A builder of servo-driven machine axes needs a right-angle planetary gearbox. On many of its machines there is no room for a motor in line with the driven shaft, so the motor has to stand at 90° to it. The gearbox joins an 80 mm servo motor (750 W, 2.4 N·m at 3,000 rpm) to a pulley, pinion or coupling.

The axis reverses constantly, positions its load and can be driven backwards. Emergency stops and jams throw far more torque at the gearbox than the motor does. The machines are hosed down. Fitters must be able to change a motor without opening the gear space, and nobody will renew the grease. About 1,200 are needed a year. This is a premium component: accuracy and life come first, cost next.

| Need | Target or limit |
|---|---|
| Reduction | 3:1, shafts at 90° |
| Output torque in short shocks, both ways | 85 N·m without yield or slip |
| Load at mid output shaft | 400 N radial with 350 N axial |
| Life at 3,000 rpm and 7 N·m output, with those shaft loads | 20,000 h |
| Backlash at the output | at most 12 arcmin |
| Back of casing to shaft tip | at most 215 mm |
| Motor face to top of casing | at most 145 mm |
| Width | at most 100 mm |
| Mass | at most 6 kg |
| Casing temperature | 0 to 80 °C |
| Gear space | IP65 |
| Machine side (given) | spigot Ø80 × 3; four M6 bolts on Ø100; shaft Ø20 × 36 with 6 mm keyway, tip 40.5 mm from flange |
| Motor side (given) | plain shaft Ø19 × 40; pilot Ø70 × 3; four M6 bolts on Ø90 |

The designer's answer:

## What 85 N·m does inside

The motor can hold only 2.4 × 3 ≈ 7 N·m at the output, so life is reckoned at 7 N·m and strength at 85 N·m. With 5% losses, 85 N·m at the output means about 30 N·m at the input. Running at 85 N·m and 3,000 rpm would pass 8.9 kW and leave some 470 W of heat in a small casing. That torque is for shocks only.

## Which stage comes first

| Choice | Taken | Other option | Why the other loses |
|---|---|---|---|
| Order of stages | 1:1 bevel pair, then planetary | planetary on the motor axis, bevels last | bevel tooth force rises from 1,430 N to 85/0.021 = 4,050 N; the 30 mm ring adds to the height: 161.5 mm against 145 |
| Motor joint | hollow input shaft clamped on the motor shaft | separate coupling | bearings could start no lower than 40 mm of motor shaft plus 15 mm of stub, not at 30.5 mm: height about 156 mm |
| Driven bevel | a bearing on each side | two 14 mm wide bearings in front | the nearer one would take 1,430 × 30/14 = 3,060 N, not 1,110 N |
| Ring gear | a section of the casing | steel ring pressed into aluminium | a Ø76 fit opens by 76 × 11×10⁻⁶ × 60 = 0.05 mm when warm |

The casing is then a 90 mm elbow with the ring and output housing bolted in front, and the input housing and motor adapter below.

## Bevels that always push apart

Both bevels have 20 teeth of module 2.5, so the pitch diameter is 50 mm. At the mean radius of 21 mm, 30 N·m gives 1,430 N. A 35° spiral would pull the gears together in one sense of turning, because sin 35° exceeds tan 20°. At 20° the thrust parts them both ways, with 760 N or 24 N. Each gear therefore always rests on the same side of its bearings.

The driving bevel is cut on the input shaft, which runs in a back-to-back pair of 7005 bearings. The driven bevel's hub runs in a 6007. Its shaft passes over the end of the driving bevel to a 6201 in the rear wall. A wave washer pushes that bearing and its outer ring floats, so heat cannot jam the shaft. Shims from 0.2 to 0.4 mm under the elbow and beside the 6007 set the mesh.

## Three planets on a rigid carrier

The sun has 42 teeth, the planets 21 and the ring 84, module 0.8. The carrier turns at 1/(1 + 84/42), a third of the sun's speed. With equal sharing each planet tooth takes 28.3/(3 × 0.0168) = 560 N and each pin 85/(3 × 0.0252) = 1,120 N. Fourteen 2 mm needles fill the space round each 7 mm pin.

Neither sun, carrier nor ring floats. That saves parts and play, but equal sharing then depends on accurate pin holes and pilots.

## Holding the output shaft in 32 mm

Two 6205 bearings sit either side of a 2 mm rib, 17 mm apart at their centres. A 400 N load 30 mm ahead of the front one puts 400 × 47/17 = 1,110 N on it and 710 N on the rear one. The rib takes axial load both ways. A spacer ground to suit rib and bearings removes end play.

Warm aluminium lets go of the bearings: a Ø52 seat grows 0.034 mm more than the ring over 60 °C, and the fit is only 0.01 mm tight. The rib, shoulders and circlips therefore hold the outer rings axially, and an O-ring seals the front seat.

## Gripping a plain motor shaft

A collar closes the slit end of the input shaft on the motor shaft. Its M6 screw at 16 N·m pulls about 13.3 kN, which grips about π × 0.12 × 13.3 × 19 = 95 N·m, less what it takes to bend the hub, against the 30 N·m of a shock. The key enters through a side hole in the adapter, which a rubber plug closes. The input bore is blind and the seal's lip runs beyond the end of the slits, so the gear space stays shut when the motor comes off.

## Making 1,200 sets a year

Casting or forging dies do not pay at this number, so everything is cut from stock.

| Piece | Material | Process and what it asks |
|---|---|---|
| Elbow | aluminium 6061-T6 | milled and bored; bores step down from the front |
| Output and input housings | aluminium 6061-T6 | turned, then milled; round-ended pockets |
| Motor adapter | aluminium 6061-T6 | milled from plate; recess and bore in one set-up |
| Ring gear | 42CrMo4, tempered | turned, broached, ground; teeth open at both ends |
| Output shaft with carrier | 42CrMo4, tempered | turned; windows open to a disc cutter |
| Input shaft, driven bevel | 31CrMoV9 | turned; teeth milled on five axes, nitrided; gaps wide enough for a ball cutter |
| Sun, planets | 31CrMoV9 | turned, hobbed, nitrided; free run-out for the hob |
| Clamp collar | 42CrMo4, tempered | turned, drilled, slit |
| Bearing spacer | steel C45 | turned, ground to thickness |
| Neck shim | stainless steel 304 | laser-cut |

Nitriding needs no quench, so the teeth can be cut to final size. The casings are black anodised with the fits masked.

Bearings, needles, pins, washers, circlips, shim rings, seals, key, plugs and screws are bought to standard sizes.

## Building it

1. Fit washers, planets and needles into the carrier and press in the pins.
2. Press the rear bearing and then the carrier into the output housing; add spacer, front bearing and circlip.
3. Join driven bevel, 6007, keyed sun shaft and 6201. Warm the elbow to 60 °C and slide the unit in against the wave washer and one shim; add the other shim and the circlip.
4. Build the input housing with its shaft, seal and collar, and screw it under the elbow on the picked shim.
5. Check the mesh, pack the planets with grease, then add ring gear and output unit with eight M5 × 65 screws.
6. Fit the adapter and push the rubber plug into its key hole. Fill the elbow with grease and close the grease plug.

## Check against the brief

| Target | Verdict |
|---|---|
| 3:1 at 90° | met: 20/20 × (1 + 84/42) = 3 |
| 85 N·m | to be tested. The keyed Ø20 shaft sees 96 MPa in torsion, reckoned on 16.5 mm; the inner key sees 82 MPa if it works alone. The ring joint slips at about 8 × 6.5 kN × 0.12 × 40 mm = 250 N·m. Bevel and planet teeth are still to be reckoned |
| Shaft loads, 20,000 h | front bearing (14 kN rating, 1.25 kN equivalent load) lasts about 23,000 h at 1,000 rpm without preload; preload, the other bearings and the teeth must be reckoned in; grease and seals to be tested |
| Backlash 12 arcmin | nominal about 9: bevels 2.3, planetary teeth 5.5, needles 1.4; tolerances and play in warm bearing seats must be added; to be tested |
| Length 215 mm | met, 192.5 |
| Height 145 mm | met, 131.5 |
| Width 100 mm | met, 91.5 with the head of the rubber plug |
| Mass 6 kg | about 5.1 kg estimated; to be weighed |
| 0 to 80 °C | to be tested |
| IP65 | to be tested; O-rings are squeezed (1.5 − 1.15)/1.5 = 23% |
| Machine and motor faces | met: spigot Ø80 × 3, holes on Ø100, shaft Ø20 × 36 with 6 mm keyway, tip at 40.5 mm; recess Ø70 × 5, bore Ø19, M6 on Ø90 |
| Motor change with gears closed | met: slits end 23.2 mm from the motor face, the lip runs at 26 mm |
| Cost | not costed; quotes are needed before release |

These weak spots stay open:
- Uneven planet loading, as nothing floats: teeth and pins must be reckoned with one planet taking all, 1,690 N at the tooth.
- Outer rings that may creep in warm aluminium: they need steel sleeves or, save for the 6201 that must float, retaining compound.
- An output shaft sealed only by its bearings' own seals: if the IP65 test lets water past them, a lip seal must be added.
- A collar space that water may still enter round the plug in the key hole, or at the motor face, which lacks a gasket.
- A ring gear with bare steel outside, which may rust under the hose and must be coated.
- A 2.1 mm wall where the elbow's rear slope passes the main bore, its strength not yet worked out.
- Bevel milling, which I expect to be the largest single cost.

What I do not accept is a fingertip in the key hole, where the collar turns at 3,000 rpm less than 30 mm behind the 13 mm opening. A push-in rubber plug therefore closes the hole. Its 17 mm head stays outside, so that a screwdriver can lever it out. It protects only if the fitter pushes it back after each motor change, so it still needs a tether and a warning beside the hole.

design.py (build123d, millimetres) builds the pieces and their assembly, and ends with product, the parts list, where each made piece names the folder of its shop programs. Its other words: bodies: what moves as one, the first standing still; joins: how the copies of a body hold; joints: a tree, each at 0 in the pose drawn; couples: gears, screws, belts and cables; order: each copy with the way it comes from, and how far; show: about six seconds of the product at work; stands: false if it is held, hung or bolted down; mounted: what a wall, door or bench holds; planet: wheels on a carrier; part_of: the larger machine; yearly: how many are made in a year; spec: the ratings, loads, sizes and flows of such a product; lead: screwed in along its way; fills: oil, gas, sand, potting or vacuum in a vessel, not drawn; tolerances: datums, sizes and fits that matter, by piece.

FILE: design.py
"""Right-angle planetary gearbox, 90 mm frame, 3:1: a spiral mitre pair drives one planetary stage."""
from math import acos, asin, atan, cos, dist, log, pi, radians, sin, tan

from build123d import *


# Frame
FRAME, CORNER_D, BODY_D = 90, 119, 89.5
HALF = FRAME / 2
ADAPTER_H, NECK_H, RING_W, HOUSING_L = 25, 16.5, 30, 32
SLOPE, ELBOW_EDGE = 30, 3.5
BREAK, EDGE, LEAD, ROOT_R = 0.3, 0.5, 1, 0.8  # chamfers, and the fillet at the output shoulder
SEAT_R = 0.4  # inside corners of the gears
SLIP, PRESS, PIN_PRESS = 0.01, 0.03, 0.02  # fits of the neck's pilots, the driven bevel and the planet pins
K5, K6, G6 = 0.01, -0.01, 0.01  # ISO 286, rounded: seats of inner and of outer rings, play of g6 and G6

# Bought parts: bore, outside, width
B6205 = (25, 52, 15)
B6205_SEAL, CAGE_SUNK = (33.3, 46, 1), 1.4
B7005, B6007, B6201 = (25, 47, 12), (35, 62, 14), (12, 32, 10)
LIP_SEAL, THRUST, PLUG_RING, SPRING_PIN = (24, 40, 7), (7.1, 13, 0.5), (16, 20, 1.5), (1.8, 3, 12)
WAVE_WASHER, WAVES, WAVE_ROOM = (26.5, 31, 0.35), 3, 1
SHIM = 0.3  # the middle one of a set that goes from 0.2 to 0.4 in steps of 0.02
SHAFT_SHIM, INPUT_SHIM = (25.1, 35, SHIM), (37, 46.9, SHIM)  # DIN 988, picked to leave no end play
ELBOW_SHIM, NECK_SHIM = (55, 61, SHIM), (57, 89, SHIM)  # picked to place the driven and the driving bevel
# DIN 471 and DIN 472 circlips: seat, groove, thickness, groove width
CLIP25 = (25, 23.9, 1.2, 1.3)
BAND_H, BAND_OFFSET, LUG_H, EYE_D, LUG_ANGLES = 1.9, 0.6, 3.9, 2, (16, 26, 37)
CLIP35, CLIP47, CLIP62 = (35, 33, 1.5, 1.6), (47, 49.5, 1.75, 1.85), (62, 65, 2, 2.15)

# Pilots and their O-rings
RING_PILOT, NECK_PILOT, PILOT_L, PILOT_BORE = 71, 56, 7, 63
CORD, GLAND_AT, GLAND_W, GLAND_DEEP = 1.5, 1.5, 2, 1.15

# Screws
SCREW_PCD, SCREW_ANGLE = 80, 25
M5_CLEAR, M5_HEAD, M6_CLEAR, M6_HEAD = 5.5, 9, 6.6, 11  # ISO 273, DIN 974
PITCH = {5: 0.8, 6: 1}
FINE, TAP_ROOM, DRILL_POINT = 1.5, 2.5, 140
SHORT_TAP, LONG_TAP = 11.3, 12
NECK_DRILLED = 12.7  # flat-bottomed, to stay clear of the fixed bearing's seat

# Output face: planetary square 90
FLANGE_T, SPIGOT_D, SPIGOT_H, MOUNT_PCD, MOUNT_D, FLUTE_D = 10, 80, 3, 100, 6.5, 14
HEAD_SEAT = HOUSING_L - 7.5
# Output shaft: keyed shaft 20, DIN 6885
SHAFT_D, SHAFT_L, SHAFT_OUT, CENTRE_SINK = 20, 36, 40.5, 8
KEYWAY_L, KEYWAY_END = 26, 2
OUTPUT_KEY = (SHAFT_D, 6, 3.5, KEYWAY_L)  # shaft, width, depth, length
CENTRE_TAP = 12
UNDERCUT, UNDERCUT_W = 0.5, 1.5  # run-out of the grinding wheel
SHAFT_TURN, CLIP_TURN = -40, 68
TIP = HOUSING_L + SHAFT_OUT
KEYWAY_AT = TIP - KEYWAY_END - KEYWAY_L / 2

# Planetary stage
MODULE, SUN_Z, PLANET_Z, PLANETS, SHIFT, PRESSURE, THINNING = 0.8, 42, 21, 3, 0.35, 20, 0.02
RING_Z = SUN_Z + 2 * PLANET_Z
ORBIT = MODULE * (SUN_Z + PLANET_Z) / 2
RATIO = 1 + RING_Z / SUN_Z
CARRIER_D, CARRIER_BORE, CARRIER_BACK, CARRIER_FRONT, SHOULDER_D = 62, 37, -27, -1.5, 32
WINDOW_AT, WINDOW_W, WINDOW_D, WINDOW_ORBIT = -RING_W / 2, 15.3, 63, 46
PIN_D, PIN_L, NEEDLE_D, NEEDLE_L = 7.01, 25, 2, 13.8  # 14 needles close round a pin of 7 m6
NEEDLES = (PIN_D, PIN_D + 2 * NEEDLE_D, NEEDLE_L)
PLANET_W, SUN_W, SUN_NECK = 14, 15, 24

# Spiral mitre gears; lengths count from the cone apex
BEVEL_M, BEVEL_Z, BEVEL_PLAY = 2.5, 20, 0.05
SPIRAL = 20  # under 21 degrees the thrust parts the gears in both senses of turning
CROWNING = 0.01  # each flank falls away by this at toe, heel and tip
ADDENDUM, DEDENDUM, TOE, HEEL = 0.85 * BEVEL_M, 1.15 * BEVEL_M, 17, 28
BEVEL_BORE, KEY_W, KEY_L = 16, 5, 28
BEVEL_KEY, HUB_KEYWAY = (BEVEL_BORE, KEY_W, 3, KEY_L), BEVEL_BORE / 2 + 2.3  # DIN 6885
CONE, BEVEL_R = pi / 4, BEVEL_M * BEVEL_Z / 2
CONE_L = BEVEL_R / sin(CONE)

# Stations on the output axis, from the crossing of the axes
TAIL_AT, FIXED_AT, HUB_END = -29, 30, 48
LAY_D, TAIL_RELIEF = 15.5, 26
HOUSING_AT = HALF + RING_W
FIXED_END, TAIL_END = FIXED_AT + B6007[2], TAIL_AT - B6201[2]
SUN_AT = HOUSING_AT + WINDOW_AT - SUN_W / 2
KEY_AT, GEAR_SEAT_AT = TOE + KEY_L / 2, TOE + KEY_W / 2  # the key enters the hub before the fit grips

# Motor face: servo 80 input
RECESS_D, RECESS_H, MOTOR_PCD, MOTOR_D, MOUTH_Z, BORE_END = 70 + G6, 5, 90, 19 + G6, 7.2, 52.2
ADAPTER_PCD, ADAPTER_SEAT = 81, 19
ACCESS_D, ACCESS_Y = 13, 15
ACCESS_PLUG = (ACCESS_D + 0.2, 17, 8, 1.5)  # shank, oversize as it is rubber; head, shank's length, head's height
POCKET_W, POCKET_H = 12, 8.5
NECK_FOOT, NECK_SHOULDER, NECK_TOP, NECK_ROOM = -4, 5.5, 34, 30
SEAL_STOP, CAGE_ROOM = 37, 42
HUB_D, COLLAR_D, COLLAR_H, SLIT_W, CLAMP_Y, CLAMP_SEAT = 22, 46, 13, 1.5, 15.5, 8
TRACK_Z, SLIT_L = 22.5, 16
KEEPER_D = 3.4  # the collar's pin stands loose in this hole of the hub
BALANCE_D, BALANCE_R, BALANCE_ANGLES = 7, 17, (235, 275)
PLUG_RECESS = 23
PLUG_D, PLUG_L, PLUG_SEAT = 16, 12, HALF - 5  # DIN 908 M16 x 1.5

# Heights on the input axis, from the motor face
AXIS_Z = ADAPTER_H + NECK_H + HALF
PAIR_Z = ADAPTER_H + NECK_SHOULDER
PAIR_TOP = PAIR_Z + 2 * B7005[2]

# Ground seats
JOURNAL_D, NOSE_D = B6205[0] + K5, SHAFT_D - G6
GEAR_SEAT_D, FIXED_D, TAIL_D = BEVEL_BORE + PRESS, B6007[0] + K5, B6201[0] + K5
RACE_D, SLEEVE_D = NEEDLES[1] + G6, HUB_D - G6

UP = (Align.CENTER, Align.CENTER, Align.MIN)


def polar(r, angle):
    return r * cos(angle), r * sin(angle)


def four(pcd, *starts):
    """Places on a bolt circle, every 90 degrees from each start."""
    return [polar(pcd / 2, radians(start + 90 * k)) for k in range(4) for start in starts]


HOUSING_SCREWS = four(SCREW_PCD, -SCREW_ANGLE, SCREW_ANGLE)
NECK_SCREWS, ADAPTER_SCREWS = four(SCREW_PCD, 0), four(ADAPTER_PCD, -SCREW_ANGLE)
MOUNT_HOLES, MOTOR_HOLES = four(MOUNT_PCD, 45), four(MOTOR_PCD, 45)
PIN_PLACES = [polar(ORBIT, 2 * pi * k / PLANETS) for k in range(PLANETS)]
BALANCE_HOLES = [polar(BALANCE_R, radians(angle)) for angle in BALANCE_ANGLES]


def contour(*corners):
    """Half section of a turned piece, up the outside and down the inside: (diameter, z[, chamfer])."""
    points = []
    for k, (d, z, *size) in enumerate(corners):
        if not size:
            points.append((d, z))
            continue
        for d2, z2, *_ in (corners[k - 1], corners[(k + 1) % len(corners)]):
            share = size[0] / dist((d / 2, z), (d2 / 2, z2))
            points.append((d + (d2 - d) * share, z + (z2 - z) * share))
    return points


def half_section(points):
    with BuildSketch(Plane.XZ) as sketch:
        with BuildLine():
            Polyline([(d / 2, z) for d, z in points], close=True)
        make_face()
    return sketch.sketch


def rim(part, d, z):
    return part.edges().filter_by(GeomType.CIRCLE).sort_by_distance((0, d / 2, z))[0]


def pilot(d, face, way, length=PILOT_L):
    """Corners of a pilot with its O-ring groove."""
    near, far, floor = face + way * GLAND_AT, face + way * (GLAND_AT + GLAND_W), d - 2 * GLAND_DEEP
    return [(d, face), (d, near), (floor, near), (floor, far), (d, far), (d, face + way * length, EDGE)][::way]


def mouth(d, face, way):
    """Corners of the 20 degree lead-in of a bore that takes a seal."""
    return [(d + 0.8, face), (d, face - way * 1.1)][::way]


def clip_groove(clip, top):
    """Corners of a circlip's groove in a bore."""
    seat, groove, _, width = clip
    return [(seat + K6, top), (groove, top), (groove, top - width), (seat + K6, top - width)]


def journal(clip, shoulder, end):
    """Corners of a bearing journal, from the undercut at its shoulder to the far flank of its circlip's groove."""
    seat, groove, _, width = clip
    way = 1 if end > shoulder else -1
    start, stop = shoulder + way * UNDERCUT_W, end - way * width
    return [(seat - UNDERCUT, shoulder), (seat - UNDERCUT, start), (seat + K5, start),
            (seat + K5, stop), (groove, stop), (groove, end), (seat + K5, end)][::way]


def drilled(d, depth):
    """A blind hole under z = 0, with the drill's point."""
    with BuildPart() as hole:
        revolve(half_section([(0, -depth - d / 2 / tan(radians(DRILL_POINT / 2))), (d, -depth), (d, 0), (0, 0)]))
    return hole.part


def tapped(d, depth):
    with BuildPart() as hole:
        add(drilled(d - PITCH[d], depth + TAP_ROOM))
        Cylinder(d / 2, depth, rotation=(180, 0, 0), align=UP)
    return hole.part


def keyway(d, width, depth, length):
    """DIN 6885 A, in a shaft on the z axis; the width is N9."""
    with BuildPart() as slot:
        with BuildSketch(Plane.YZ.offset(d / 2 - depth)):
            SlotOverall(length, width, rotation=90)
        extrude(amount=width)
    return slot.part


def flanks(teeth, shift, below, above, thinning):
    """Points on the two involute flanks of each spur tooth, anticlockwise."""
    pitch_r = MODULE * teeth / 2
    base = pitch_r * cos(radians(PRESSURE))
    root, tip = pitch_r + MODULE * (shift - below), pitch_r + MODULE * (shift + above)
    thickness = MODULE * (pi / 2 + 2 * shift * tan(radians(PRESSURE))) - thinning

    def involute(r):
        angle = acos(min(1, base / r))
        return tan(angle) - angle

    radii = [root + (tip - root) * k / 5 for k in range(6)]
    side = [(r, thickness / 2 / pitch_r + involute(pitch_r) - involute(r)) for r in radii]
    return [[polar(r, 2 * pi * k / teeth - way * half) for r, half in side[::way]] for k in range(teeth) for way in (1, -1)]


def gear_outline(sides):
    with BuildSketch() as sketch:
        with BuildLine():
            for k, flank in enumerate(sides):
                Line(sides[k - 1][-1], flank[0])
                Spline(flank)
        make_face()
    return sketch.sketch


SPIGOT_TOP = HOUSING_L + SPIGOT_H
FRONT_BEARING, OUTPUT_BORE = HOUSING_L - B6205[2], B6205[1] + K6
RIB_D = 46  # both outer rings bear on this rib
BORE_GLAND_D, BORE_GLAND_AT = B6205[1] + 2 * GLAND_DEEP, HOUSING_L - 6  # seals the seat when the housing is hot
OUTPUT_HOUSING = contour(
    *pilot(RING_PILOT, 0, -1), (BODY_D, 0, EDGE), (BODY_D, HOUSING_L - FLANGE_T), (CORNER_D, HOUSING_L - FLANGE_T),
    (CORNER_D, HOUSING_L), (SPIGOT_D - G6, HOUSING_L), (SPIGOT_D - G6, SPIGOT_TOP, BREAK),
    (OUTPUT_BORE, SPIGOT_TOP, LEAD), (OUTPUT_BORE, BORE_GLAND_AT + GLAND_W), (BORE_GLAND_D, BORE_GLAND_AT + GLAND_W),
    (BORE_GLAND_D, BORE_GLAND_AT), (OUTPUT_BORE, BORE_GLAND_AT),
    (OUTPUT_BORE, FRONT_BEARING), (RIB_D, FRONT_BEARING), (RIB_D, B6205[2]), (OUTPUT_BORE, B6205[2]),
    (OUTPUT_BORE, 0, EDGE), (PILOT_BORE, 0), (PILOT_BORE, -PILOT_L))


def make_output_housing():
    with BuildPart() as housing:
        revolve(half_section(OUTPUT_HOUSING))
        Box(FRAME, FRAME, FRAME, mode=Mode.INTERSECT)
        with Locations(MOUNT_HOLES):
            Hole(MOUNT_D / 2)
            Cylinder(FLUTE_D / 2, HOUSING_L - FLANGE_T, align=UP, mode=Mode.SUBTRACT)  # room for the bolt heads
        with Locations((0, 0, HEAD_SEAT)), Locations(HOUSING_SCREWS):
            Hole(M5_CLEAR / 2)
            Cylinder(M5_HEAD / 2, HOUSING_L, align=UP, mode=Mode.SUBTRACT)
    return housing.part


SPACER_D, SPACER_BORE = 31, B6205[0] + 0.2
SPACER_T = FRONT_BEARING - B6205[2]  # ground to suit rib and bearings, so that the pair has no play
BEARING_SPACER = contour((SPACER_D, 0), (SPACER_D, SPACER_T), (SPACER_BORE, SPACER_T), (SPACER_BORE, 0))


def make_bearing_spacer():
    with BuildPart() as spacer:
        revolve(half_section(BEARING_SPACER))
    return spacer.part


CLIP_TOP, SUN_ROOM = HOUSING_L + CLIP25[2], WINDOW_AT + SUN_W / 2 + 1
OUTPUT_SHAFT = contour(
    (CARRIER_D, CARRIER_BACK, EDGE), (CARRIER_D, CARRIER_FRONT, EDGE), (SHOULDER_D, CARRIER_FRONT), (SHOULDER_D, -SHIM),
    *journal(CLIP25, -SHIM, CLIP_TOP),
    (JOURNAL_D, TIP - SHAFT_L, EDGE), (NOSE_D, TIP - SHAFT_L), (NOSE_D, TIP, LEAD),
    (0, TIP), (0, SUN_ROOM), (CARRIER_BORE, SUN_ROOM), (CARRIER_BORE, CARRIER_BACK, EDGE))
PIN_HOLE = PIN_D - PIN_PRESS


def make_output_shaft():
    with BuildPart() as shaft:
        revolve(half_section(OUTPUT_SHAFT))
        fillet(rim(shaft, NOSE_D, TIP - SHAFT_L), ROOT_R)
        with Locations((0, 0, WINDOW_AT)), PolarLocations(WINDOW_ORBIT, PLANETS):  # planet windows
            Cylinder(WINDOW_D / 2, WINDOW_W, mode=Mode.SUBTRACT)
        with Locations(PIN_PLACES):
            Hole(PIN_HOLE / 2)
        with Locations((0, 0, KEYWAY_AT)):
            add(keyway(*OUTPUT_KEY), mode=Mode.SUBTRACT)
        with Locations((0, 0, TIP)):
            add(tapped(6, CENTRE_TAP), mode=Mode.SUBTRACT)
            CounterSinkHole(3, CENTRE_SINK / 2, CENTRE_TAP, 90)
    return shaft.part


RING_BORE, RING_RECESS = 66, PILOT_L + EDGE
RING_GAPS = flanks(RING_Z, SHIFT, 1, 1.25, -THINNING)
RING_GEAR = contour(
    (BODY_D, 0, BREAK), (BODY_D, RING_W, BREAK), *mouth(RING_PILOT, RING_W, 1), (RING_PILOT, RING_W - RING_RECESS),
    (RING_BORE, RING_W - RING_RECESS), (RING_BORE, RING_RECESS), (RING_PILOT, RING_RECESS), *mouth(RING_PILOT, 0, -1))


def make_ring_gear():
    with BuildPart() as ring:
        revolve(half_section(RING_GEAR))
        extrude(gear_outline(RING_GAPS), RING_W, mode=Mode.SUBTRACT)
        with Locations(HOUSING_SCREWS):
            Hole(M5_CLEAR / 2)
    return ring.part


PLANET_D = MODULE * (PLANET_Z + 2 + 2 * SHIFT)
PLANET = contour((PLANET_D, 0, BREAK), (PLANET_D, PLANET_W, BREAK), (RACE_D, PLANET_W, BREAK), (RACE_D, 0, BREAK))


def make_planet():
    with BuildPart() as planet:
        revolve(half_section(PLANET))
        extrude(gear_outline(flanks(PLANET_Z, SHIFT, 1.25, 1.1, THINNING)), PLANET_W, mode=Mode.INTERSECT)
    return planet.part


SUN_D, SUN_END = MODULE * (SUN_Z + 2 - 2 * SHIFT), SUN_AT + SUN_W
SUN = contour(
    (TAIL_D, TAIL_END, EDGE), (TAIL_D, TAIL_AT), (LAY_D, TAIL_AT), (LAY_D, GEAR_SEAT_AT - LEAD), (GEAR_SEAT_D, GEAR_SEAT_AT),
    (GEAR_SEAT_D, HUB_END), (SUN_NECK, HUB_END), (SUN_NECK, SUN_AT), (SUN_D, SUN_AT, EDGE), (SUN_D, SUN_END, EDGE),
    (0, SUN_END), (0, TAIL_END))


def make_sun():
    """The sun is cut on the intermediate shaft."""
    with BuildPart() as sun:
        revolve(half_section(SUN))
        fillet([rim(sun, TAIL_D, TAIL_AT), rim(sun, GEAR_SEAT_D, HUB_END), rim(sun, SUN_NECK, SUN_AT)], SEAT_R)
        extrude(gear_outline(flanks(SUN_Z, -SHIFT, 1.25, 1.1, THINNING)), SUN_END, both=True, mode=Mode.INTERSECT)
        with Locations((0, 0, KEY_AT)):
            add(keyway(*BEVEL_KEY), mode=Mode.SUBTRACT)
    return sun.part


CROWN_D, CROWN_AT = 2 * (BEVEL_R + ADDENDUM * cos(CONE)), BEVEL_R - ADDENDUM * sin(CONE)
HEEL_D = 2 * (2 * BEVEL_R - HEEL)
BEVEL_CONES = [(CROWN_D * TOE / CROWN_AT, TOE), (CROWN_D, CROWN_AT), (HEEL_D, HEEL)]


def bevel_gap(z, hand):
    """Points round a tooth gap in the plane z: crowned spherical involutes and a round root, on a logarithmic spiral."""
    base = asin(sin(CONE) * cos(atan(tan(radians(PRESSURE)) / cos(radians(SPIRAL)))))
    working, clearance = atan(ADDENDUM / CONE_L), (DEDENDUM - ADDENDUM) / CONE_L
    twist = hand * tan(radians(SPIRAL)) / sin(CONE)

    def involute(cone):
        return acos(cos(cone) / cos(base)) / sin(base) - acos(tan(base) / tan(cone))

    def ease(cone):
        along = (2 * z * cos(CONE) / cos(cone) - BEVEL_R - TOE) / (BEVEL_R - TOE)
        return CROWNING * (along ** 2 + max(0, (cone - CONE) / working) ** 2) / (z * tan(cone))

    cones = [CONE + working * k for k in (-1, -0.8, -0.4, 0, 0.6, 1.2)]
    side = [(c, pi / 2 / BEVEL_Z + BEVEL_PLAY / 4 / BEVEL_R + involute(c) - involute(CONE) + ease(c)) for c in cones]
    side.insert(0, (cones[0] - 0.7 * clearance, 0.65 * side[0][1]))
    gap = [(c, -half) for c, half in side[::-1]] + [(cones[0] - clearance, 0)] + side
    return [polar(z * tan(c), half + twist * log(z / cos(c) / CONE_L)) for c, half in gap]


def tooth_gap(hand):
    with BuildPart() as gap:
        for z in range(TOE - 1, HEEL + 1, 2):
            with BuildSketch(Plane.XY.offset(z)):
                with BuildLine():
                    curve = Spline(bevel_gap(z, hand))
                    Line(curve @ 1, curve @ 0)
                make_face()
        loft()
    return gap.part


HUB_CLIP = FIXED_END + CLIP35[2]
DRIVEN_BEVEL = contour(*BEVEL_CONES, (HEEL_D, FIXED_AT), *journal(CLIP35, FIXED_AT, HUB_CLIP), (FIXED_D, HUB_END, EDGE),
                       (BEVEL_BORE, HUB_END, LEAD), (BEVEL_BORE, TOE, EDGE))


def make_driven_bevel():
    with BuildPart() as bevel:
        revolve(half_section(DRIVEN_BEVEL))
        with PolarLocations(0, BEVEL_Z, 90 / BEVEL_Z):
            add(tooth_gap(1), mode=Mode.SUBTRACT)
        with BuildSketch():
            RectangleRounded(HUB_KEYWAY, KEY_W, SEAT_R, align=(Align.MIN, Align.CENTER))
        extrude(amount=HUB_END, mode=Mode.SUBTRACT)
    return bevel.part


HUB_TOP, KEEPER_Z = MOUTH_Z + COLLAR_H, MOUTH_Z + COLLAR_H / 2
INPUT_CLIP = PAIR_Z - SHIM - CLIP25[2]
JOURNAL_Z = INPUT_CLIP - 1.7  # the land that DIN 471 asks for
INPUT_SHAFT = contour(
    (SLEEVE_D, MOUTH_Z, BREAK), (SLEEVE_D, HUB_TOP), (LIP_SEAL[0], TRACK_Z), (LIP_SEAL[0], JOURNAL_Z - BREAK),
    (JOURNAL_D, JOURNAL_Z), *journal(CLIP25, PAIR_TOP, INPUT_CLIP), (SHOULDER_D, PAIR_TOP), (SHOULDER_D, AXIS_Z - HEEL),
    *[(d, AXIS_Z - z) for d, z in BEVEL_CONES[::-1]],
    (0, AXIS_Z - TOE), (0, BORE_END), (MOTOR_D, BORE_END), (MOTOR_D, MOUTH_Z, EDGE))


def make_input_shaft():
    """The driving bevel is cut on its end."""
    with BuildPart() as shaft:
        revolve(half_section(INPUT_SHAFT))
        fillet(rim(shaft, SHOULDER_D, AXIS_Z - HEEL), SEAT_R)
        with Locations(Location((0, 0, AXIS_Z), (180, 0, 0))), PolarLocations(0, BEVEL_Z, 90 / BEVEL_Z):
            add(tooth_gap(-1), mode=Mode.SUBTRACT)
        with Locations((0, 0, MOUTH_Z)), PolarLocations(0, 2, angular_range=180):
            Box(COLLAR_D, SLIT_W, SLIT_L, align=UP, mode=Mode.SUBTRACT)
        with Locations((0, 0, KEEPER_Z)):
            Cylinder(KEEPER_D / 2, HUB_D, rotation=(0, 90, 0), align=UP, mode=Mode.SUBTRACT)
    return shaft.part


CLAMP_COLLAR = contour((COLLAR_D, 0, EDGE), (COLLAR_D, COLLAR_H, EDGE), (HUB_D, COLLAR_H, EDGE), (HUB_D, 0, EDGE))
CLAMP_SCREW = Location((CLAMP_SEAT, CLAMP_Y, COLLAR_H / 2), (0, 90, 0))
COLLAR_PIN = Location((MOTOR_D / 2 + EDGE, 0, COLLAR_H / 2), (0, 90, 0))  # keeps the loosened collar on, slit over slit


def make_clamp_collar():
    with BuildPart() as collar:
        revolve(half_section(CLAMP_COLLAR))
        with Locations((0, COLLAR_D / 2)):
            Box(SLIT_W, COLLAR_D, COLLAR_H, align=UP, mode=Mode.SUBTRACT)
        with Locations(CLAMP_SCREW):
            CounterBoreHole(3, M6_CLEAR / 2, CLAMP_SEAT)
        with BuildSketch(Plane.YZ.offset(CLAMP_SEAT)):
            SlotCenterPoint((COLLAR_D / 2, COLLAR_H / 2), (CLAMP_Y, COLLAR_H / 2), M6_HEAD)
        extrude(amount=COLLAR_D, mode=Mode.SUBTRACT)
        with Locations(BALANCE_HOLES):
            Hole(BALANCE_D / 2)
        with Locations(COLLAR_PIN):
            Cylinder(SPRING_PIN[1] / 2, COLLAR_D, align=UP, mode=Mode.SUBTRACT)
    return collar.part


NECK_T, NECK_FIT, INPUT_BORE = NECK_H - SHIM, NECK_PILOT - SLIP, B7005[1] + K6
NECK_CLIP, SEAL_FLOOR = PAIR_TOP - ADAPTER_H + SHIM + CLIP47[2], NECK_FOOT + LIP_SEAL[2]
INPUT_HOUSING = contour(
    (NECK_FIT, NECK_FOOT, EDGE), (NECK_FIT, 0), (BODY_D, 0), (BODY_D, NECK_T, BREAK),
    *pilot(NECK_FIT, NECK_T, 1, NECK_TOP - NECK_T), (INPUT_BORE, NECK_TOP, EDGE), *clip_groove(CLIP47, NECK_CLIP),
    (INPUT_BORE, NECK_SHOULDER), (CAGE_ROOM, NECK_SHOULDER), (SEAL_STOP, NECK_SHOULDER - LEAD), (SEAL_STOP, SEAL_FLOOR),
    (LIP_SEAL[1], SEAL_FLOOR), *mouth(LIP_SEAL[1], NECK_FOOT, -1))


def make_input_housing():
    with BuildPart() as neck:
        revolve(half_section(INPUT_HOUSING))
        with BuildSketch(), PolarLocations(HALF, 4):
            SlotCenterToCenter(FRAME - SCREW_PCD, POCKET_W)
        extrude(amount=POCKET_H, mode=Mode.SUBTRACT)
        with Locations(NECK_SCREWS):
            Hole(M5_CLEAR / 2)
        with Locations(ADAPTER_SCREWS):
            add(tapped(5, SHORT_TAP), rotation=(180, 0, 0), mode=Mode.SUBTRACT)
    return neck.part


def make_neck_shim():
    with BuildPart() as shim:
        add(make_ring(*NECK_SHIM))
        with Locations(NECK_SCREWS):
            Hole(M5_CLEAR / 2)
    return shim.part


KEY_HOLE = Location((HALF, ACCESS_Y, ADAPTER_H / 2), (0, 90, 0))


def make_motor_adapter():
    with BuildPart() as adapter:
        revolve(half_section(contour((CORNER_D, 0), (CORNER_D, ADAPTER_H), (NECK_PILOT, ADAPTER_H, EDGE),
                                     (NECK_PILOT, RECESS_H), (RECESS_D, RECESS_H), (RECESS_D, 0, EDGE))))
        Box(FRAME, FRAME, FRAME, mode=Mode.INTERSECT)
        with Locations(ADAPTER_SCREWS):
            Hole(M5_CLEAR / 2)
            Cylinder(M5_HEAD / 2, ADAPTER_SEAT, align=UP, mode=Mode.SUBTRACT)
        with Locations(MOTOR_HOLES):
            add(tapped(6, LONG_TAP), rotation=(180, 0, 0), mode=Mode.SUBTRACT)
        with Locations(KEY_HOLE):  # the key reaches the clamp screw here
            CounterSinkHole(ACCESS_D / 2, ACCESS_D / 2 + EDGE, HALF, 90)
    return adapter.part


# The elbow has z along the output axis and y up
ELBOW_NOSE, TAIL_STOP, TAIL_FLOOR = HALF + PILOT_L, TAIL_END - WAVE_ROOM, TAIL_END - 2
ELBOW_SIDE = [(HALF, HALF), (HALF, SLOPE - HALF), (HALF - SLOPE, -HALF), (-HALF, -HALF), (-HALF, HALF)]
FIXED_BORE, TAIL_BORE = B6007[1] + K6, B6201[1] + G6
ELBOW_CLIP, CARRIER_ROOM = FIXED_END + SHIM + CLIP62[2], HOUSING_AT + CARRIER_BACK - EDGE
ELBOW_PILOT = contour(*pilot(RING_PILOT, HALF, 1), (0, ELBOW_NOSE), (0, HALF))
ELBOW_ROOM = contour(
    (PILOT_BORE, ELBOW_NOSE), (PILOT_BORE, CARRIER_ROOM), (FIXED_BORE, CARRIER_ROOM - EDGE), *clip_groove(CLIP62, ELBOW_CLIP),
    (FIXED_BORE, FIXED_AT - SHIM), (NECK_PILOT, FIXED_AT - SHIM), (NECK_PILOT, TAIL_AT), (TAIL_BORE, TAIL_AT, EDGE),
    (TAIL_BORE, TAIL_STOP), (TAIL_RELIEF, TAIL_STOP), (TAIL_RELIEF, TAIL_FLOOR), (0, TAIL_FLOOR))


def make_elbow():
    with BuildPart() as elbow:
        with BuildSketch(Plane.YZ):
            Polygon(*ELBOW_SIDE[::-1], align=None)
        extrude(amount=HALF, both=True)
        sides = elbow.edges().filter_by(Plane.YZ)
        chamfer(sides - sides.group_by(Axis.Y)[0] - sides.group_by(Axis.Z)[-1], ELBOW_EDGE)
        chamfer(elbow.edges().group_by(Axis.Z)[-1], EDGE)
        revolve(half_section(ELBOW_PILOT))
        revolve(half_section([*ELBOW_ROOM, (0, ELBOW_NOSE)]), mode=Mode.SUBTRACT)
        with Locations((0, 0, HALF)), Locations(HOUSING_SCREWS):
            add(tapped(5, LONG_TAP), mode=Mode.SUBTRACT)
        with Locations(Plane.XZ.offset(HALF)):
            CounterSinkHole(NECK_PILOT / 2, NECK_PILOT / 2 + EDGE, NECK_ROOM, 60)
            with Locations(NECK_SCREWS):
                Hole(5 / 2, SHORT_TAP)
                Hole((5 - PITCH[5]) / 2, NECK_DRILLED)
        with Locations(Plane.ZX.offset(HALF)):
            CounterBoreHole(PLUG_D / 2, PLUG_RECESS / 2, HALF - PLUG_SEAT, HALF)
    return elbow.part


def make_ring(bore, outside, width):
    with BuildPart() as ring:
        Cylinder(outside / 2, width, align=UP)
        Hole(bore / 2)
    return ring.part


def make_bearing(bore, outside, width):
    """Inner and outer ring."""
    split, land = bore + 0.32 * (outside - bore), round(bore + 0.78 * (outside - bore))
    with BuildPart() as inner:
        revolve(half_section(contour((split, 0), (split, width), (bore, width, EDGE), (bore, 0, EDGE))))
    with BuildPart() as outer:
        revolve(half_section(contour((outside, 0, EDGE), (outside, width, EDGE), (land, width), (land, 0))))
        with Locations((0, 0, CAGE_SUNK)):
            add(make_ring(split + 0.6, land, width - 2 * CAGE_SUNK))  # the room of balls and cage
    return inner.part, outer.part


def make_shaft_circlip(seat, groove, thickness, _):
    """DIN 471: an eccentric band with two pierced lugs."""
    gap, eye, lug = map(radians, LUG_ANGLES)
    band_r = seat / 2 + BAND_H
    with BuildPart() as clip:
        with BuildSketch():
            Circle(seat / 2 + LUG_H)
            Polygon((0, 0), polar(seat, -lug), polar(seat, lug), align=None, mode=Mode.INTERSECT)
            with Locations((-BAND_OFFSET, 0)):
                Circle(band_r)
            Circle(groove / 2, mode=Mode.SUBTRACT)
            Polygon((0, 0), polar(seat, -gap), polar(seat, gap), align=None, mode=Mode.SUBTRACT)
            with Locations(polar(band_r, eye), polar(band_r, -eye)):
                Circle(EYE_D / 2, mode=Mode.SUBTRACT)
        extrude(amount=thickness)
    return clip.part


def make_bore_circlip(seat, groove, thickness, _):
    """DIN 472."""
    with BuildPart() as clip:
        with BuildSketch():
            Circle(groove / 2)
            with Locations((0.8, 0)):
                Circle(seat / 2 - 2, mode=Mode.SUBTRACT)
            Rectangle(seat, seat / 4, align=(Align.MIN, Align.CENTER), mode=Mode.SUBTRACT)
            with PolarLocations(groove / 2 - 3.1, 2, -20, 80):
                Circle(3)
                Circle(1.25, mode=Mode.SUBTRACT)
        extrude(amount=thickness)
    return clip.part


def make_wave_washer(bore, outside, thickness):
    turns = [2 * pi * k / (8 * WAVES) for k in range(8 * WAVES)]
    with BuildLine() as rims:
        for d in (bore, outside):
            Spline([(*polar(d / 2, a), (WAVE_ROOM + 0.2 - thickness) * sin(WAVES * a / 2) ** 2) for a in turns], periodic=True)
    with BuildPart() as washer:
        extrude(Face.make_surface_from_curves(*rims.edges()), thickness, dir=(0, 0, 1))
    return washer.part


def make_o_ring(outside):
    with BuildPart() as ring:
        Torus((outside - CORD) / 2, CORD / 2)  # round, though squeezed 23% in its groove
    return ring.part


def make_lip_seal(bore, outside, width):
    """DIN 3760 A, its lip toward +z."""
    outside += 0.2  # its rubber jacket is oversize
    with BuildPart() as seal:
        revolve(half_section([(outside, 0), (outside, width), (outside - 3, width), (outside - 3, 1.5), (bore + 4, 1.5),
                              (bore + 4, 6), (bore + 1, 6), (bore - 0.5, 5), (bore + 1, 2), (bore + 1, 0)]))
    return seal.part


def make_access_plug(d, head_d, length, head_h):
    """Keeps fingers off the turning collar."""
    with BuildPart() as plug:
        revolve(half_section(contour((d, -length, LEAD), (d, 0), (head_d, 0), (head_d, head_h, EDGE), (0, head_h), (0, -length))))
    return plug.part


def make_key():
    with BuildPart() as key:
        add(keyway(*BEVEL_KEY))
        chamfer(key.faces().filter_by(Axis.X).edges(), BREAK)
    return key.part


def make_pin():
    with BuildPart() as pin:
        Cylinder(PIN_D / 2, PIN_L)
        chamfer(pin.edges().filter_by(GeomType.CIRCLE), EDGE)
    return pin.part


def make_screw(d, length, head_d, head_h, key, countersunk=False):
    """Hexagon socket: ISO 4762, ISO 10642 or DIN 908."""
    top = 0 if countersunk else head_h
    head = [(d, -head_h), (head_d, 0)] if countersunk else [(d, 0), (head_d, 0), (head_d, top, 0.4)]
    with BuildPart() as screw:
        revolve(half_section(contour((d, -length, 0.6), *head, (0, top), (0, -length))))
        with BuildSketch(Plane.XY.offset(top)):
            RegularPolygon(key / 2, 6, major_radius=False)
        extrude(amount=-0.65 * key, mode=Mode.SUBTRACT)
    return screw.part


def out(station, turn=0):
    """A place on the output axis, z toward the shaft end."""
    return Location((0, -station, AXIS_Z), (90, 0, turn))


def up(z):
    return Pos(0, 0, z)

if __name__ == "__main__":
    flip, housing, carrier = Rot(180, 0, 0), out(HOUSING_AT), out(HOUSING_AT, SHAFT_TURN)
    axles = [carrier * place for place in PolarLocations(ORBIT, PLANETS)]
    seals = [z + side for z in (0, FRONT_BEARING) for side in (CAGE_SUNK - B6205_SEAL[2], B6205[2] - CAGE_SUNK)]
    planet, pin, shaft_clip = make_planet(), make_pin(), make_shaft_circlip(*CLIP25)
    needles, thrust, o_ring = make_ring(*NEEDLES), make_ring(*THRUST), make_o_ring(RING_PILOT)
    seal, shaft_shim, elbow_shim = make_ring(*B6205_SEAL), make_ring(*SHAFT_SHIM), make_ring(*ELBOW_SHIM)
    output_inner, output_outer = make_bearing(*B6205)
    input_inner, input_outer = make_bearing(*B7005)
    fixed_inner, fixed_outer = make_bearing(*B6007)
    tail_inner, tail_outer = make_bearing(*B6201)
    housing_screw, neck_screw, adapter_screw = (make_screw(5, length, 8.5, 5, 4) for length in (65, 18, 16))
    assembly = Compound(children=[
        out(0) * make_elbow(),  # Elbow-1
        out(HALF) * make_ring_gear(),  # Ring gear-1
        housing * make_output_housing(),  # Output housing-1
        *[housing * Pos(x, y, HEAD_SEAT) * housing_screw for x, y in HOUSING_SCREWS],  # Housing screw
        out(HALF + GLAND_AT + GLAND_W / 2) * o_ring,  # Ring O-ring-1
        out(HOUSING_AT - GLAND_AT - GLAND_W / 2) * o_ring,  # Ring O-ring-2
        carrier * make_output_shaft(),  # Output shaft-1
        *[housing * up(z) * output_inner for z in (0, FRONT_BEARING)],  # Output bearing inner
        *[housing * up(z) * output_outer for z in (0, FRONT_BEARING)],  # Output bearing outer
        *[housing * up(z) * seal for z in seals],  # Output bearing seal
        housing * up(BORE_GLAND_AT + GLAND_W / 2) * make_o_ring(B6205[1] + 2 * CORD),  # Bearing O-ring-1
        housing * up(B6205[2]) * make_bearing_spacer(),  # Bearing spacer-1
        housing * up(-SHIM) * shaft_shim,  # Shaft shim-1
        out(HOUSING_AT + HOUSING_L, CLIP_TURN) * shaft_clip,  # Shaft circlip-1
        *[axle * up(WINDOW_AT - PLANET_W / 2) * Rot(0, 0, -SHAFT_TURN * RING_Z / PLANET_Z) * planet for axle in axles],  # Planet
        *[axle * up(WINDOW_AT - NEEDLE_L / 2) * needles for axle in axles],  # Needle set
        *[axle * up(z) * thrust for axle in axles for z in (WINDOW_AT - WINDOW_W / 2, WINDOW_AT + WINDOW_W / 2 - THRUST[2])],  # Thrust washer
        *[axle * up((CARRIER_BACK + CARRIER_FRONT) / 2) * pin for axle in axles],  # Planet pin
        out(0) * make_sun(),  # Sun gear-1
        out(KEY_AT) * make_key(),  # Key-1
        out(0) * make_driven_bevel(),  # Driven bevel-1
        out(FIXED_AT) * fixed_inner,  # Fixed bearing inner-1
        out(FIXED_AT) * fixed_outer,  # Fixed bearing outer-1
        out(FIXED_END) * make_shaft_circlip(*CLIP35),  # Hub circlip-1
        *[out(station) * elbow_shim for station in (FIXED_AT - SHIM, FIXED_END)],  # Elbow shim
        out(FIXED_END + SHIM) * make_bore_circlip(*CLIP62),  # Elbow circlip-1
        out(TAIL_STOP) * make_wave_washer(*WAVE_WASHER),  # Wave washer-1
        out(TAIL_END) * tail_inner,  # Tail bearing inner-1
        out(TAIL_END) * tail_outer,  # Tail bearing outer-1
        up(ADAPTER_H) * make_input_housing(),  # Input housing-1
        *[Pos(x, y, ADAPTER_H + POCKET_H) * flip * neck_screw for x, y in NECK_SCREWS],  # Neck screw
        up(ADAPTER_H + NECK_T) * make_neck_shim(),  # Neck shim-1
        up(ADAPTER_H + NECK_T + GLAND_AT + GLAND_W / 2) * make_o_ring(NECK_PILOT),  # Neck O-ring-1
        up(0) * make_input_shaft(),  # Input shaft-1
        *[up(PAIR_Z + z) * input_inner for z in (0, B7005[2])],  # Input bearing inner
        *[up(PAIR_Z + z) * input_outer for z in (0, B7005[2])],  # Input bearing outer
        up(PAIR_TOP) * make_ring(*INPUT_SHIM),  # Input shim-1
        up(PAIR_TOP + SHIM) * make_bore_circlip(*CLIP47),  # Input circlip-1
        up(ADAPTER_H + NECK_FOOT) * make_lip_seal(*LIP_SEAL),  # Lip seal-1
        up(PAIR_Z - SHIM) * shaft_shim,  # Shaft shim-2
        up(INPUT_CLIP) * shaft_clip,  # Shaft circlip-2
        up(MOUTH_Z) * make_clamp_collar(),  # Clamp collar-1
        up(MOUTH_Z) * CLAMP_SCREW * make_screw(6, 16, 10, 6, 5),  # Clamp screw-1
        up(MOUTH_Z) * COLLAR_PIN * make_ring(*SPRING_PIN),  # Collar pin-1
        up(0) * make_motor_adapter(),  # Motor adapter-1
        KEY_HOLE * make_access_plug(*ACCESS_PLUG),  # Access plug-1
        *[Pos(x, y, ADAPTER_SEAT) * flip * adapter_screw for x, y in ADAPTER_SCREWS],  # Adapter screw
        up(AXIS_Z + PLUG_SEAT) * make_ring(*PLUG_RING),  # Plug washer-1
        up(AXIS_Z + PLUG_SEAT + PLUG_RING[2]) * make_screw(PLUG_D, PLUG_L, 21, 3, 8),  # Grease plug-1
    ])


def made(folder, material, finish="steel", **more):
    return {"folder": folder, "material": material, "finish": finish, **more}


def bought(name, finish="steel", **more):
    return {"bought": name, "finish": finish, **more}


def circlip(name):
    return bought(f"circlip {name}", "blackened steel", material="spring steel", flexible=True)


def copies(name, count):
    return [f"{name}-{k + 1}" for k in range(count)]


def rings(name, k=1):
    return [f"{name} bearing inner-{k}", f"{name} bearing outer-{k}"]


def put(way, travel, *names):
    return {"put": list(names), "from": way, "travel": travel}


def band(d, z, size, **more):
    return {"at": [0, d / 2, z], "size": size, **more}


def pilot_bands(d, face, way, **more):
    return [band(d, face + way * z, "js6", **more) for z in (1, PILOT_L - 1)]


ALU, C45 = "aluminium 6061-T6", "steel C45"
TEMPERED = "alloy steel 42CrMo4"  # bought quenched and tempered, about 30 HRC
# Teeth are cut to size and nitrided, with no quench to warp them, in place of carburised and ground or lapped
NITRIDED = "nitriding steel 31CrMoV9"
SEALED = "sealed ball bearing 6205-2RS C3 25x52x15"
BLACK = "black anodised"  # the flange face and the elbow's front are bright metal
FRONT, BACK, ABOVE, BELOW, RIGHT = [0, -1, 0], [0, 1, 0], [0, 0, 1], [0, 0, -1], [1, 0, 0]
SPOKES = {k + 1: polar(1, radians(SHAFT_TURN + 360 * k / PLANETS)) for k in range(PLANETS)}
LOAD_AT = [0, -(HOUSING_AT + TIP - SHAFT_L / 2), AXIS_Z]

product = {
    "name": "Right-angle planetary gearbox, 90 mm frame, 3:1",
    "yearly": 1200,
    "pieces": {
        "Elbow": made("elbow", ALU, BLACK),
        "Output housing": made("output_housing", ALU, BLACK),
        "Input housing": made("input_housing", ALU, BLACK),
        "Motor adapter": made("motor_adapter", ALU, BLACK),
        "Ring gear": made("ring_gear", TEMPERED),
        "Output shaft": made("output_shaft", TEMPERED),
        "Input shaft": made("input_shaft", NITRIDED),
        "Driven bevel": made("driven_bevel", NITRIDED),
        "Sun gear": made("sun", NITRIDED),
        "Planet": made("planet", NITRIDED),
        "Clamp collar": made("clamp_collar", TEMPERED),
        "Bearing spacer": made("bearing_spacer", C45),
        "Neck shim": made("neck_shim", "stainless steel 304"),
        **{f"{name} bearing {ring}": bought(kind) for ring in ("inner", "outer") for name, kind in (
            ("Output", SEALED), ("Fixed", "BEARING 6007, clearance C3"), ("Tail", "BEARING 6201, clearance C3"),
            ("Input", "angular contact ball bearing 7005 B 25x47x12, matched back to back"))},
        "Output bearing seal": bought(SEALED, "black rubber", material="rubber NBR"),
        "Needle set": bought("full complement of 14 needle rollers DIN 5402 G2 2x13.8", material="bearing steel 100Cr6"),
        "Thrust washer": bought("hardened shim ring DIN 988 7x13x0.5", material="spring steel"),
        "Shaft shim": bought("shim ring DIN 988 25x35x0.3", material="spring steel"),
        "Input shim": bought("shim ring DIN 988 37x47x0.3", material="spring steel"),
        "Elbow shim": bought("bearing shim ring 55x61x0.3", material="spring steel"),
        # its 100 N keep the driven bevel at the outer end of the fixed bearing's play
        "Wave washer": bought("bearing preload wave washer 26.5x31x0.35", material="spring steel", flexible=True),
        "Planet pin": bought("hardened ground dowel pin 7x25, m6", material="bearing steel 100Cr6"),
        "Collar pin": bought("spring pin ISO 8752 3x12", "blackened steel", material="spring steel"),
        "Key": bought("parallel key DIN 6885 A 5x5x28", material=C45),
        "Shaft circlip": circlip("DIN 471 25x1.2"),
        "Hub circlip": circlip("DIN 471 35x1.5"),
        "Input circlip": circlip("DIN 472 47x1.75"),
        "Elbow circlip": circlip("DIN 472 62x2"),
        "Ring O-ring": bought("ORING 68x1.5", "black rubber", material="rubber NBR"),
        "Neck O-ring": bought("ORING 53x1.5", "black rubber", material="rubber NBR"),
        "Bearing O-ring": bought("ORING 52x1.5", "black rubber", material="rubber NBR"),
        "Lip seal": bought("radial shaft seal DIN 3760 A 24x40x7", "black rubber", material="rubber FKM"),
        "Housing screw": bought("ISO4762 M5x65, class 12.9, thread lock", "blackened steel"),  # 6.5 N m
        "Neck screw": bought("ISO4762 M5x18, class 10.9, thread lock", "zinc steel"),  # 6 N m
        "Adapter screw": bought("ISO4762 M5x16, class 10.9, thread lock", "zinc steel"),  # 6 N m
        "Clamp screw": bought("ISO4762 M6x16, class 12.9, thread lock", "blackened steel"),  # 16 N m, on the motor shaft
        "Grease plug": bought("screw plug DIN 908 M16x1.5", "blackened steel", material="steel",
                              threads=[{"male": True, "d": PLUG_D, "pitch": FINE, "from": [0, 0, 0], "to": [0, 0, -PLUG_L]}]),
        "Plug washer": bought("sealing ring DIN 7603 A 16x20x1.5", "aluminium", material="aluminium"),
        "Access plug": bought("push-in rubber plug for a 13 mm hole, head 17x1.5", "black rubber", material="rubber NBR"),
    },
    "bodies": {
        "frame": ["Elbow-1"],
        "input": ["Input shaft-1", *copies("Input bearing inner", 2), "Shaft shim-2", "Shaft circlip-2",
                  "Clamp collar-1", "Clamp screw-1", "Collar pin-1"],
        "intermediate": ["Sun gear-1", "Driven bevel-1", "Key-1", "Fixed bearing inner-1", "Hub circlip-1", "Tail bearing inner-1"],
        "output": ["Output shaft-1", *copies("Output bearing inner", 2), "Bearing spacer-1", "Shaft shim-1", "Shaft circlip-1",
                   *copies("Planet pin", PLANETS), *copies("Thrust washer", 2 * PLANETS)],  # the washers are free to turn
        **{f"planet {k}": [f"Planet-{k}", f"Needle set-{k}"] for k in SPOKES},  # needles go round slower than their planet
    },
    "joins": [
        # outer rings in aluminium are tight only when cool; warm, circlips and shoulders hold them
        *[[f"{side} bearing {ring}-{k}", f"{side} {seat}-1", "press"] for side in ("Output", "Input") for k in (1, 2)
          for ring, seat in (("inner", "shaft"), ("outer", "housing"))],
        ["Fixed bearing outer-1", "Elbow-1", "press"],
        ["Fixed bearing inner-1", "Driven bevel-1", "press"],
        ["Driven bevel-1", "Sun gear-1", "press"],
        ["Tail bearing inner-1", "Sun gear-1", "press"],
        ["Lip seal-1", "Input housing-1", "press"],
        ["Access plug-1", "Motor adapter-1", "press"],
        ["Clamp collar-1", "Input shaft-1", "clamp"],  # only snug until a motor shaft is in the hub
        ["Collar pin-1", "Clamp collar-1", "press"],
        *[[f"Planet pin-{k}", "Output shaft-1", "press"] for k in SPOKES],
    ],
    "joints": [
        {"name": "input", "type": "hinge", "on": "frame", "moves": "input", "at": [0, 0, PAIR_Z + B7005[2]], "axis": ABOVE},
        {"name": "intermediate", "type": "hinge", "on": "frame", "moves": "intermediate", "at": [0, -FIXED_AT, AXIS_Z], "axis": FRONT},
        {"name": "output", "type": "hinge", "on": "frame", "moves": "output", "at": [0, -HOUSING_AT - FRONT_BEARING, AXIS_Z], "axis": FRONT},
        *[{"name": f"planet {k}", "type": "hinge", "on": "output", "moves": f"planet {k}", "axis": FRONT,
           "at": [ORBIT * x, -HOUSING_AT - WINDOW_AT, AXIS_Z + ORBIT * z]} for k, (x, z) in SPOKES.items()],
    ],
    "couples": [
        {"follows": "intermediate", "drive": "input", "ratio": 1, "between": ["Driven bevel-1", "Input shaft-1"]},
        {"follows": "output", "drive": "intermediate", "ratio": 1 / RATIO, "planet": True, "between": ["Planet-1", "Sun gear-1"]},
        *[{"follows": f"planet {k}", "drive": "output", "ratio": -RING_Z / PLANET_Z, "planet": True,
           "between": [f"Planet-{k}", "Ring gear-1"]} for k in SPOKES],
    ],
    "order": [
        {"put": ["Elbow-1"]},
        put(FRONT, 100, "Wave washer-1"),
        put(FRONT, 30, "Elbow shim-1"),
        {"group": "intermediate unit", "steps": [
            {"put": ["Driven bevel-1"]}, put(FRONT, 25, *rings("Fixed")), put(FRONT, 10, "Hub circlip-1"),
            {"group": "keyed sun", "steps": [{"put": ["Sun gear-1"]}, put(RIGHT, 20, "Key-1")]},
            put(FRONT, 95, "@keyed sun"), put(BACK, 15, *rings("Tail"))]},
        put(FRONT, 100, "@intermediate unit"),  # it slides in and out by hand with the elbow warmed to 60 C
        put(FRONT, 30, "Elbow shim-2"),
        put(FRONT, 30, "Elbow circlip-1"),
        {"group": "input unit", "steps": [
            {"put": ["Input housing-1"]}, put(ABOVE, 35, *rings("Input", 1)), put(ABOVE, 25, *rings("Input", 2)),
            put(ABOVE, 10, "Input shim-1"), put(ABOVE, 10, "Input circlip-1"), put(ABOVE, 60, "Input shaft-1"),
            put(BELOW, 30, "Shaft shim-2"), put(BELOW, 30, "Shaft circlip-2"),  # fitted with the inner rings pressed together
            put(BELOW, 25, "Lip seal-1"), put(ABOVE, 40, "Neck shim-1"), put(ABOVE, 40, "Neck O-ring-1"),
            put(BELOW, 20, "Clamp collar-1"), put(RIGHT, 40, "Collar pin-1"), put(RIGHT, 35, "Clamp screw-1")]},
        {**put(BELOW, 40, "@input unit"), "lead": -520, "at": [0, 0, 0]},  # spiral teeth are turned into mesh
        put(BELOW, 30, *copies("Neck screw", 4)),
        *[{"group": f"planet set {k}", "steps": [{"put": [f"Planet-{k}"]}, put(FRONT, 20, f"Needle set-{k}")]} for k in SPOKES],
        {"group": "carrier", "steps": [
            {"put": ["Output shaft-1"]}, put(FRONT, 80, "Shaft shim-1"),
            *[step for k, (x, z) in SPOKES.items() for step in (
                put([x, 0, z], 25, f"Thrust washer-{2 * k - 1}", f"Thrust washer-{2 * k}"),  # stuck to the cheeks with grease
                put([x, 0, z], 25, f"@planet set {k}"), put(BACK, 30, f"Planet pin-{k}"))]]},
        {"group": "output unit", "steps": [
            {"put": ["Output housing-1"]}, put(FRONT, 15, "Bearing O-ring-1"),
            put(BACK, 25, *rings("Output", 1), *copies("Output bearing seal", 4)[:2]), put(BACK, 85, "@carrier"),
            put(FRONT, 60, "Bearing spacer-1"),
            put(FRONT, 60, *rings("Output", 2), *copies("Output bearing seal", 4)[2:]), put(FRONT, 45, "Shaft circlip-1"),
            put(BACK, 30, "Ring O-ring-2")]},
        put(FRONT, 25, "Ring O-ring-1"),
        put(FRONT, 30, "Ring gear-1"),
        put(FRONT, 35, "@output unit"),
        put(FRONT, 80, *copies("Housing screw", 8)),
        put(BELOW, 25, "Motor adapter-1"),
        put(BELOW, 40, *copies("Adapter screw", 4)),
        put(RIGHT, 20, "Access plug-1"),  # out again while a motor is clamped or freed
        put(ABOVE, 10, "Plug washer-1"),
        put(ABOVE, 25, "Grease plug-1"),
    ],
    "show": [{"move": {"input": 360 * RATIO}, "seconds": 6, "steady": True}],
    "stands": False,
    "mounted": ["Output housing-1"],
    "part_of": "servo drive of a machine axis",
    "fills": [{"in": "Elbow-1", "of": "grease", "litres": 0.045}, {"in": "Ring gear-1", "of": "grease", "litres": 0.015}],
    "tolerances": {
        "Elbow": {"datums": [[0, HALF - 2, HALF], [0, RING_PILOT / 2, ELBOW_NOSE - 1]],
                  "features": [*pilot_bands(RING_PILOT, HALF, 1), band(FIXED_BORE, FIXED_AT + 5, "JS6", position=0.02),
                               band(TAIL_BORE, TAIL_AT - 5, "H6", position=0.02),
                               {"at": [NECK_PILOT / 2, PILOT_L - HALF, 0], "size": "H6", "position": 0.04}]},
        # the registers are ground with the ring held by its teeth, to which they run true within 0.02
        "Ring gear": {"datums": [[0, HALF - 2, 0], [0, RING_PILOT / 2, PILOT_L - 1]],
                      "features": [band(RING_PILOT, PILOT_L - 1, "JS5"), band(RING_PILOT, RING_W - PILOT_L + 1, "JS5", position=0.01),
                                   {"at": [0, HALF - 2, RING_W], "place": 0.01}]},
        "Output housing": {"datums": [[0, HALF - 2, 0], [0, RING_PILOT / 2, 1 - PILOT_L]],
                           "features": [band(SPIGOT_D, HOUSING_L + 1, "h6", position=0.04), *pilot_bands(RING_PILOT, 0, -1),
                                        *[band(OUTPUT_BORE, z + 5, "JS6", position=0.015) for z in (0, FRONT_BEARING, BORE_GLAND_AT)]]},
        "Input housing": {"datums": [[HALF - 12, 0, NECK_T], [0, INPUT_BORE / 2, NECK_T]],
                          "features": [band(INPUT_BORE, NECK_T, "JS6"), *pilot_bands(NECK_FIT, NECK_T, 1, position=0.025),
                                       band(NECK_FIT, NECK_FOOT / 2, "js6", position=0.025), band(LIP_SEAL[1], 0, "H8", position=0.05),
                                       {"at": [HALF - 12, 0, 0], "place": 0.02}]},
        "Motor adapter": {"datums": [[0, HALF - 2, ADAPTER_H], [0, -NECK_PILOT / 2, ADAPTER_H - 2]],
                          "features": [band(NECK_PILOT, ADAPTER_H - 2, "JS6"), band(RECESS_D, RECESS_H / 2, "H6", position=0.015),
                                       {"at": [0, HALF - 2, 0], "place": 0.02}]},
        "Input shaft": {"datums": [[0, JOURNAL_D / 2 + 1, PAIR_TOP], [0, JOURNAL_D / 2, PAIR_Z + 5]],
                        "features": [band(JOURNAL_D, PAIR_Z + 5, "h5"), band(MOTOR_D, PAIR_Z, "H6", position=0.01),
                                     band(LIP_SEAL[0], JOURNAL_Z - 2, "h8", ra=0.4),
                                     {"at": [*polar(SLEEVE_D / 2, pi / 4), HUB_TOP - 1], "size": "h6"}]},
        "Driven bevel": {"datums": [[0, HEEL_D / 2 - 1, FIXED_AT], [0, FIXED_D / 2, FIXED_AT + 5]],
                         "features": [band(FIXED_D, FIXED_AT + 5, "h5"), band(BEVEL_BORE, KEY_AT, "H5", position=0.01)]},
        "Sun gear": {"datums": [[0, SUN_NECK / 2 - 1, HUB_END], [0, GEAR_SEAT_D / 2, KEY_AT]],
                     "features": [band(GEAR_SEAT_D, KEY_AT, "h5"), band(TAIL_D, TAIL_AT - 5, "h5", position=0.01)]},
        "Output shaft": {"datums": [[0, SHOULDER_D / 2 - 1, -SHIM], [0, JOURNAL_D / 2, FRONT_BEARING]],
                         "features": [band(NOSE_D, KEYWAY_AT, "h6", ra=0.8), band(JOURNAL_D, FRONT_BEARING, "h5"),
                                      {"at": [0, (CLIP25[0] + CLIP25[1]) / 4, CLIP_TOP], "place": 0.05},
                                      *[{"at": [x, y, z], "size": "H6", "position": 0.02}
                                        for x, y in PIN_PLACES for z in (CARRIER_BACK + 2, CARRIER_FRONT - 2)]]},
        "Planet": {"features": [band(RACE_D, PLANET_W / 2, [-0.01, 0])]},
        "Clamp collar": {"features": [{"at": [0, 0, COLLAR_H / 2], "size": "H6"}]},
    },
    "spec": {
        "size": [FRAME + ACCESS_PLUG[3], HALF + HOUSING_AT + TIP, AXIS_Z + HALF], "grams": 5100, "rpm": 3500, "celsius": [-10, 90],
        "ip": 65,  # of the gear rooms; the collar's room is open at the motor face and only plugged at the key hole
        "mates": [["Output housing-1", "planetary square 90"], ["Motor adapter-1", "servo 80 input"],
                  ["Output shaft-1", "keyed shaft 20", [0, -HOUSING_AT - KEYWAY_AT, AXIS_Z], FRONT]],
        "work": [{"drive": "input", "by": "motor", "out": "output", "travel": 360 / RATIO, "newtons": 96000, "rated": 34000}],
        "loads": [{"joint": "output", "newton_metres": 96},
                  {"on": "Output shaft-1", "newtons": 450, "way": BELOW, "at": LOAD_AT},
                  {"on": "Output shaft-1", "newtons": 430, "way": BACK, "at": LOAD_AT}],
    },
}
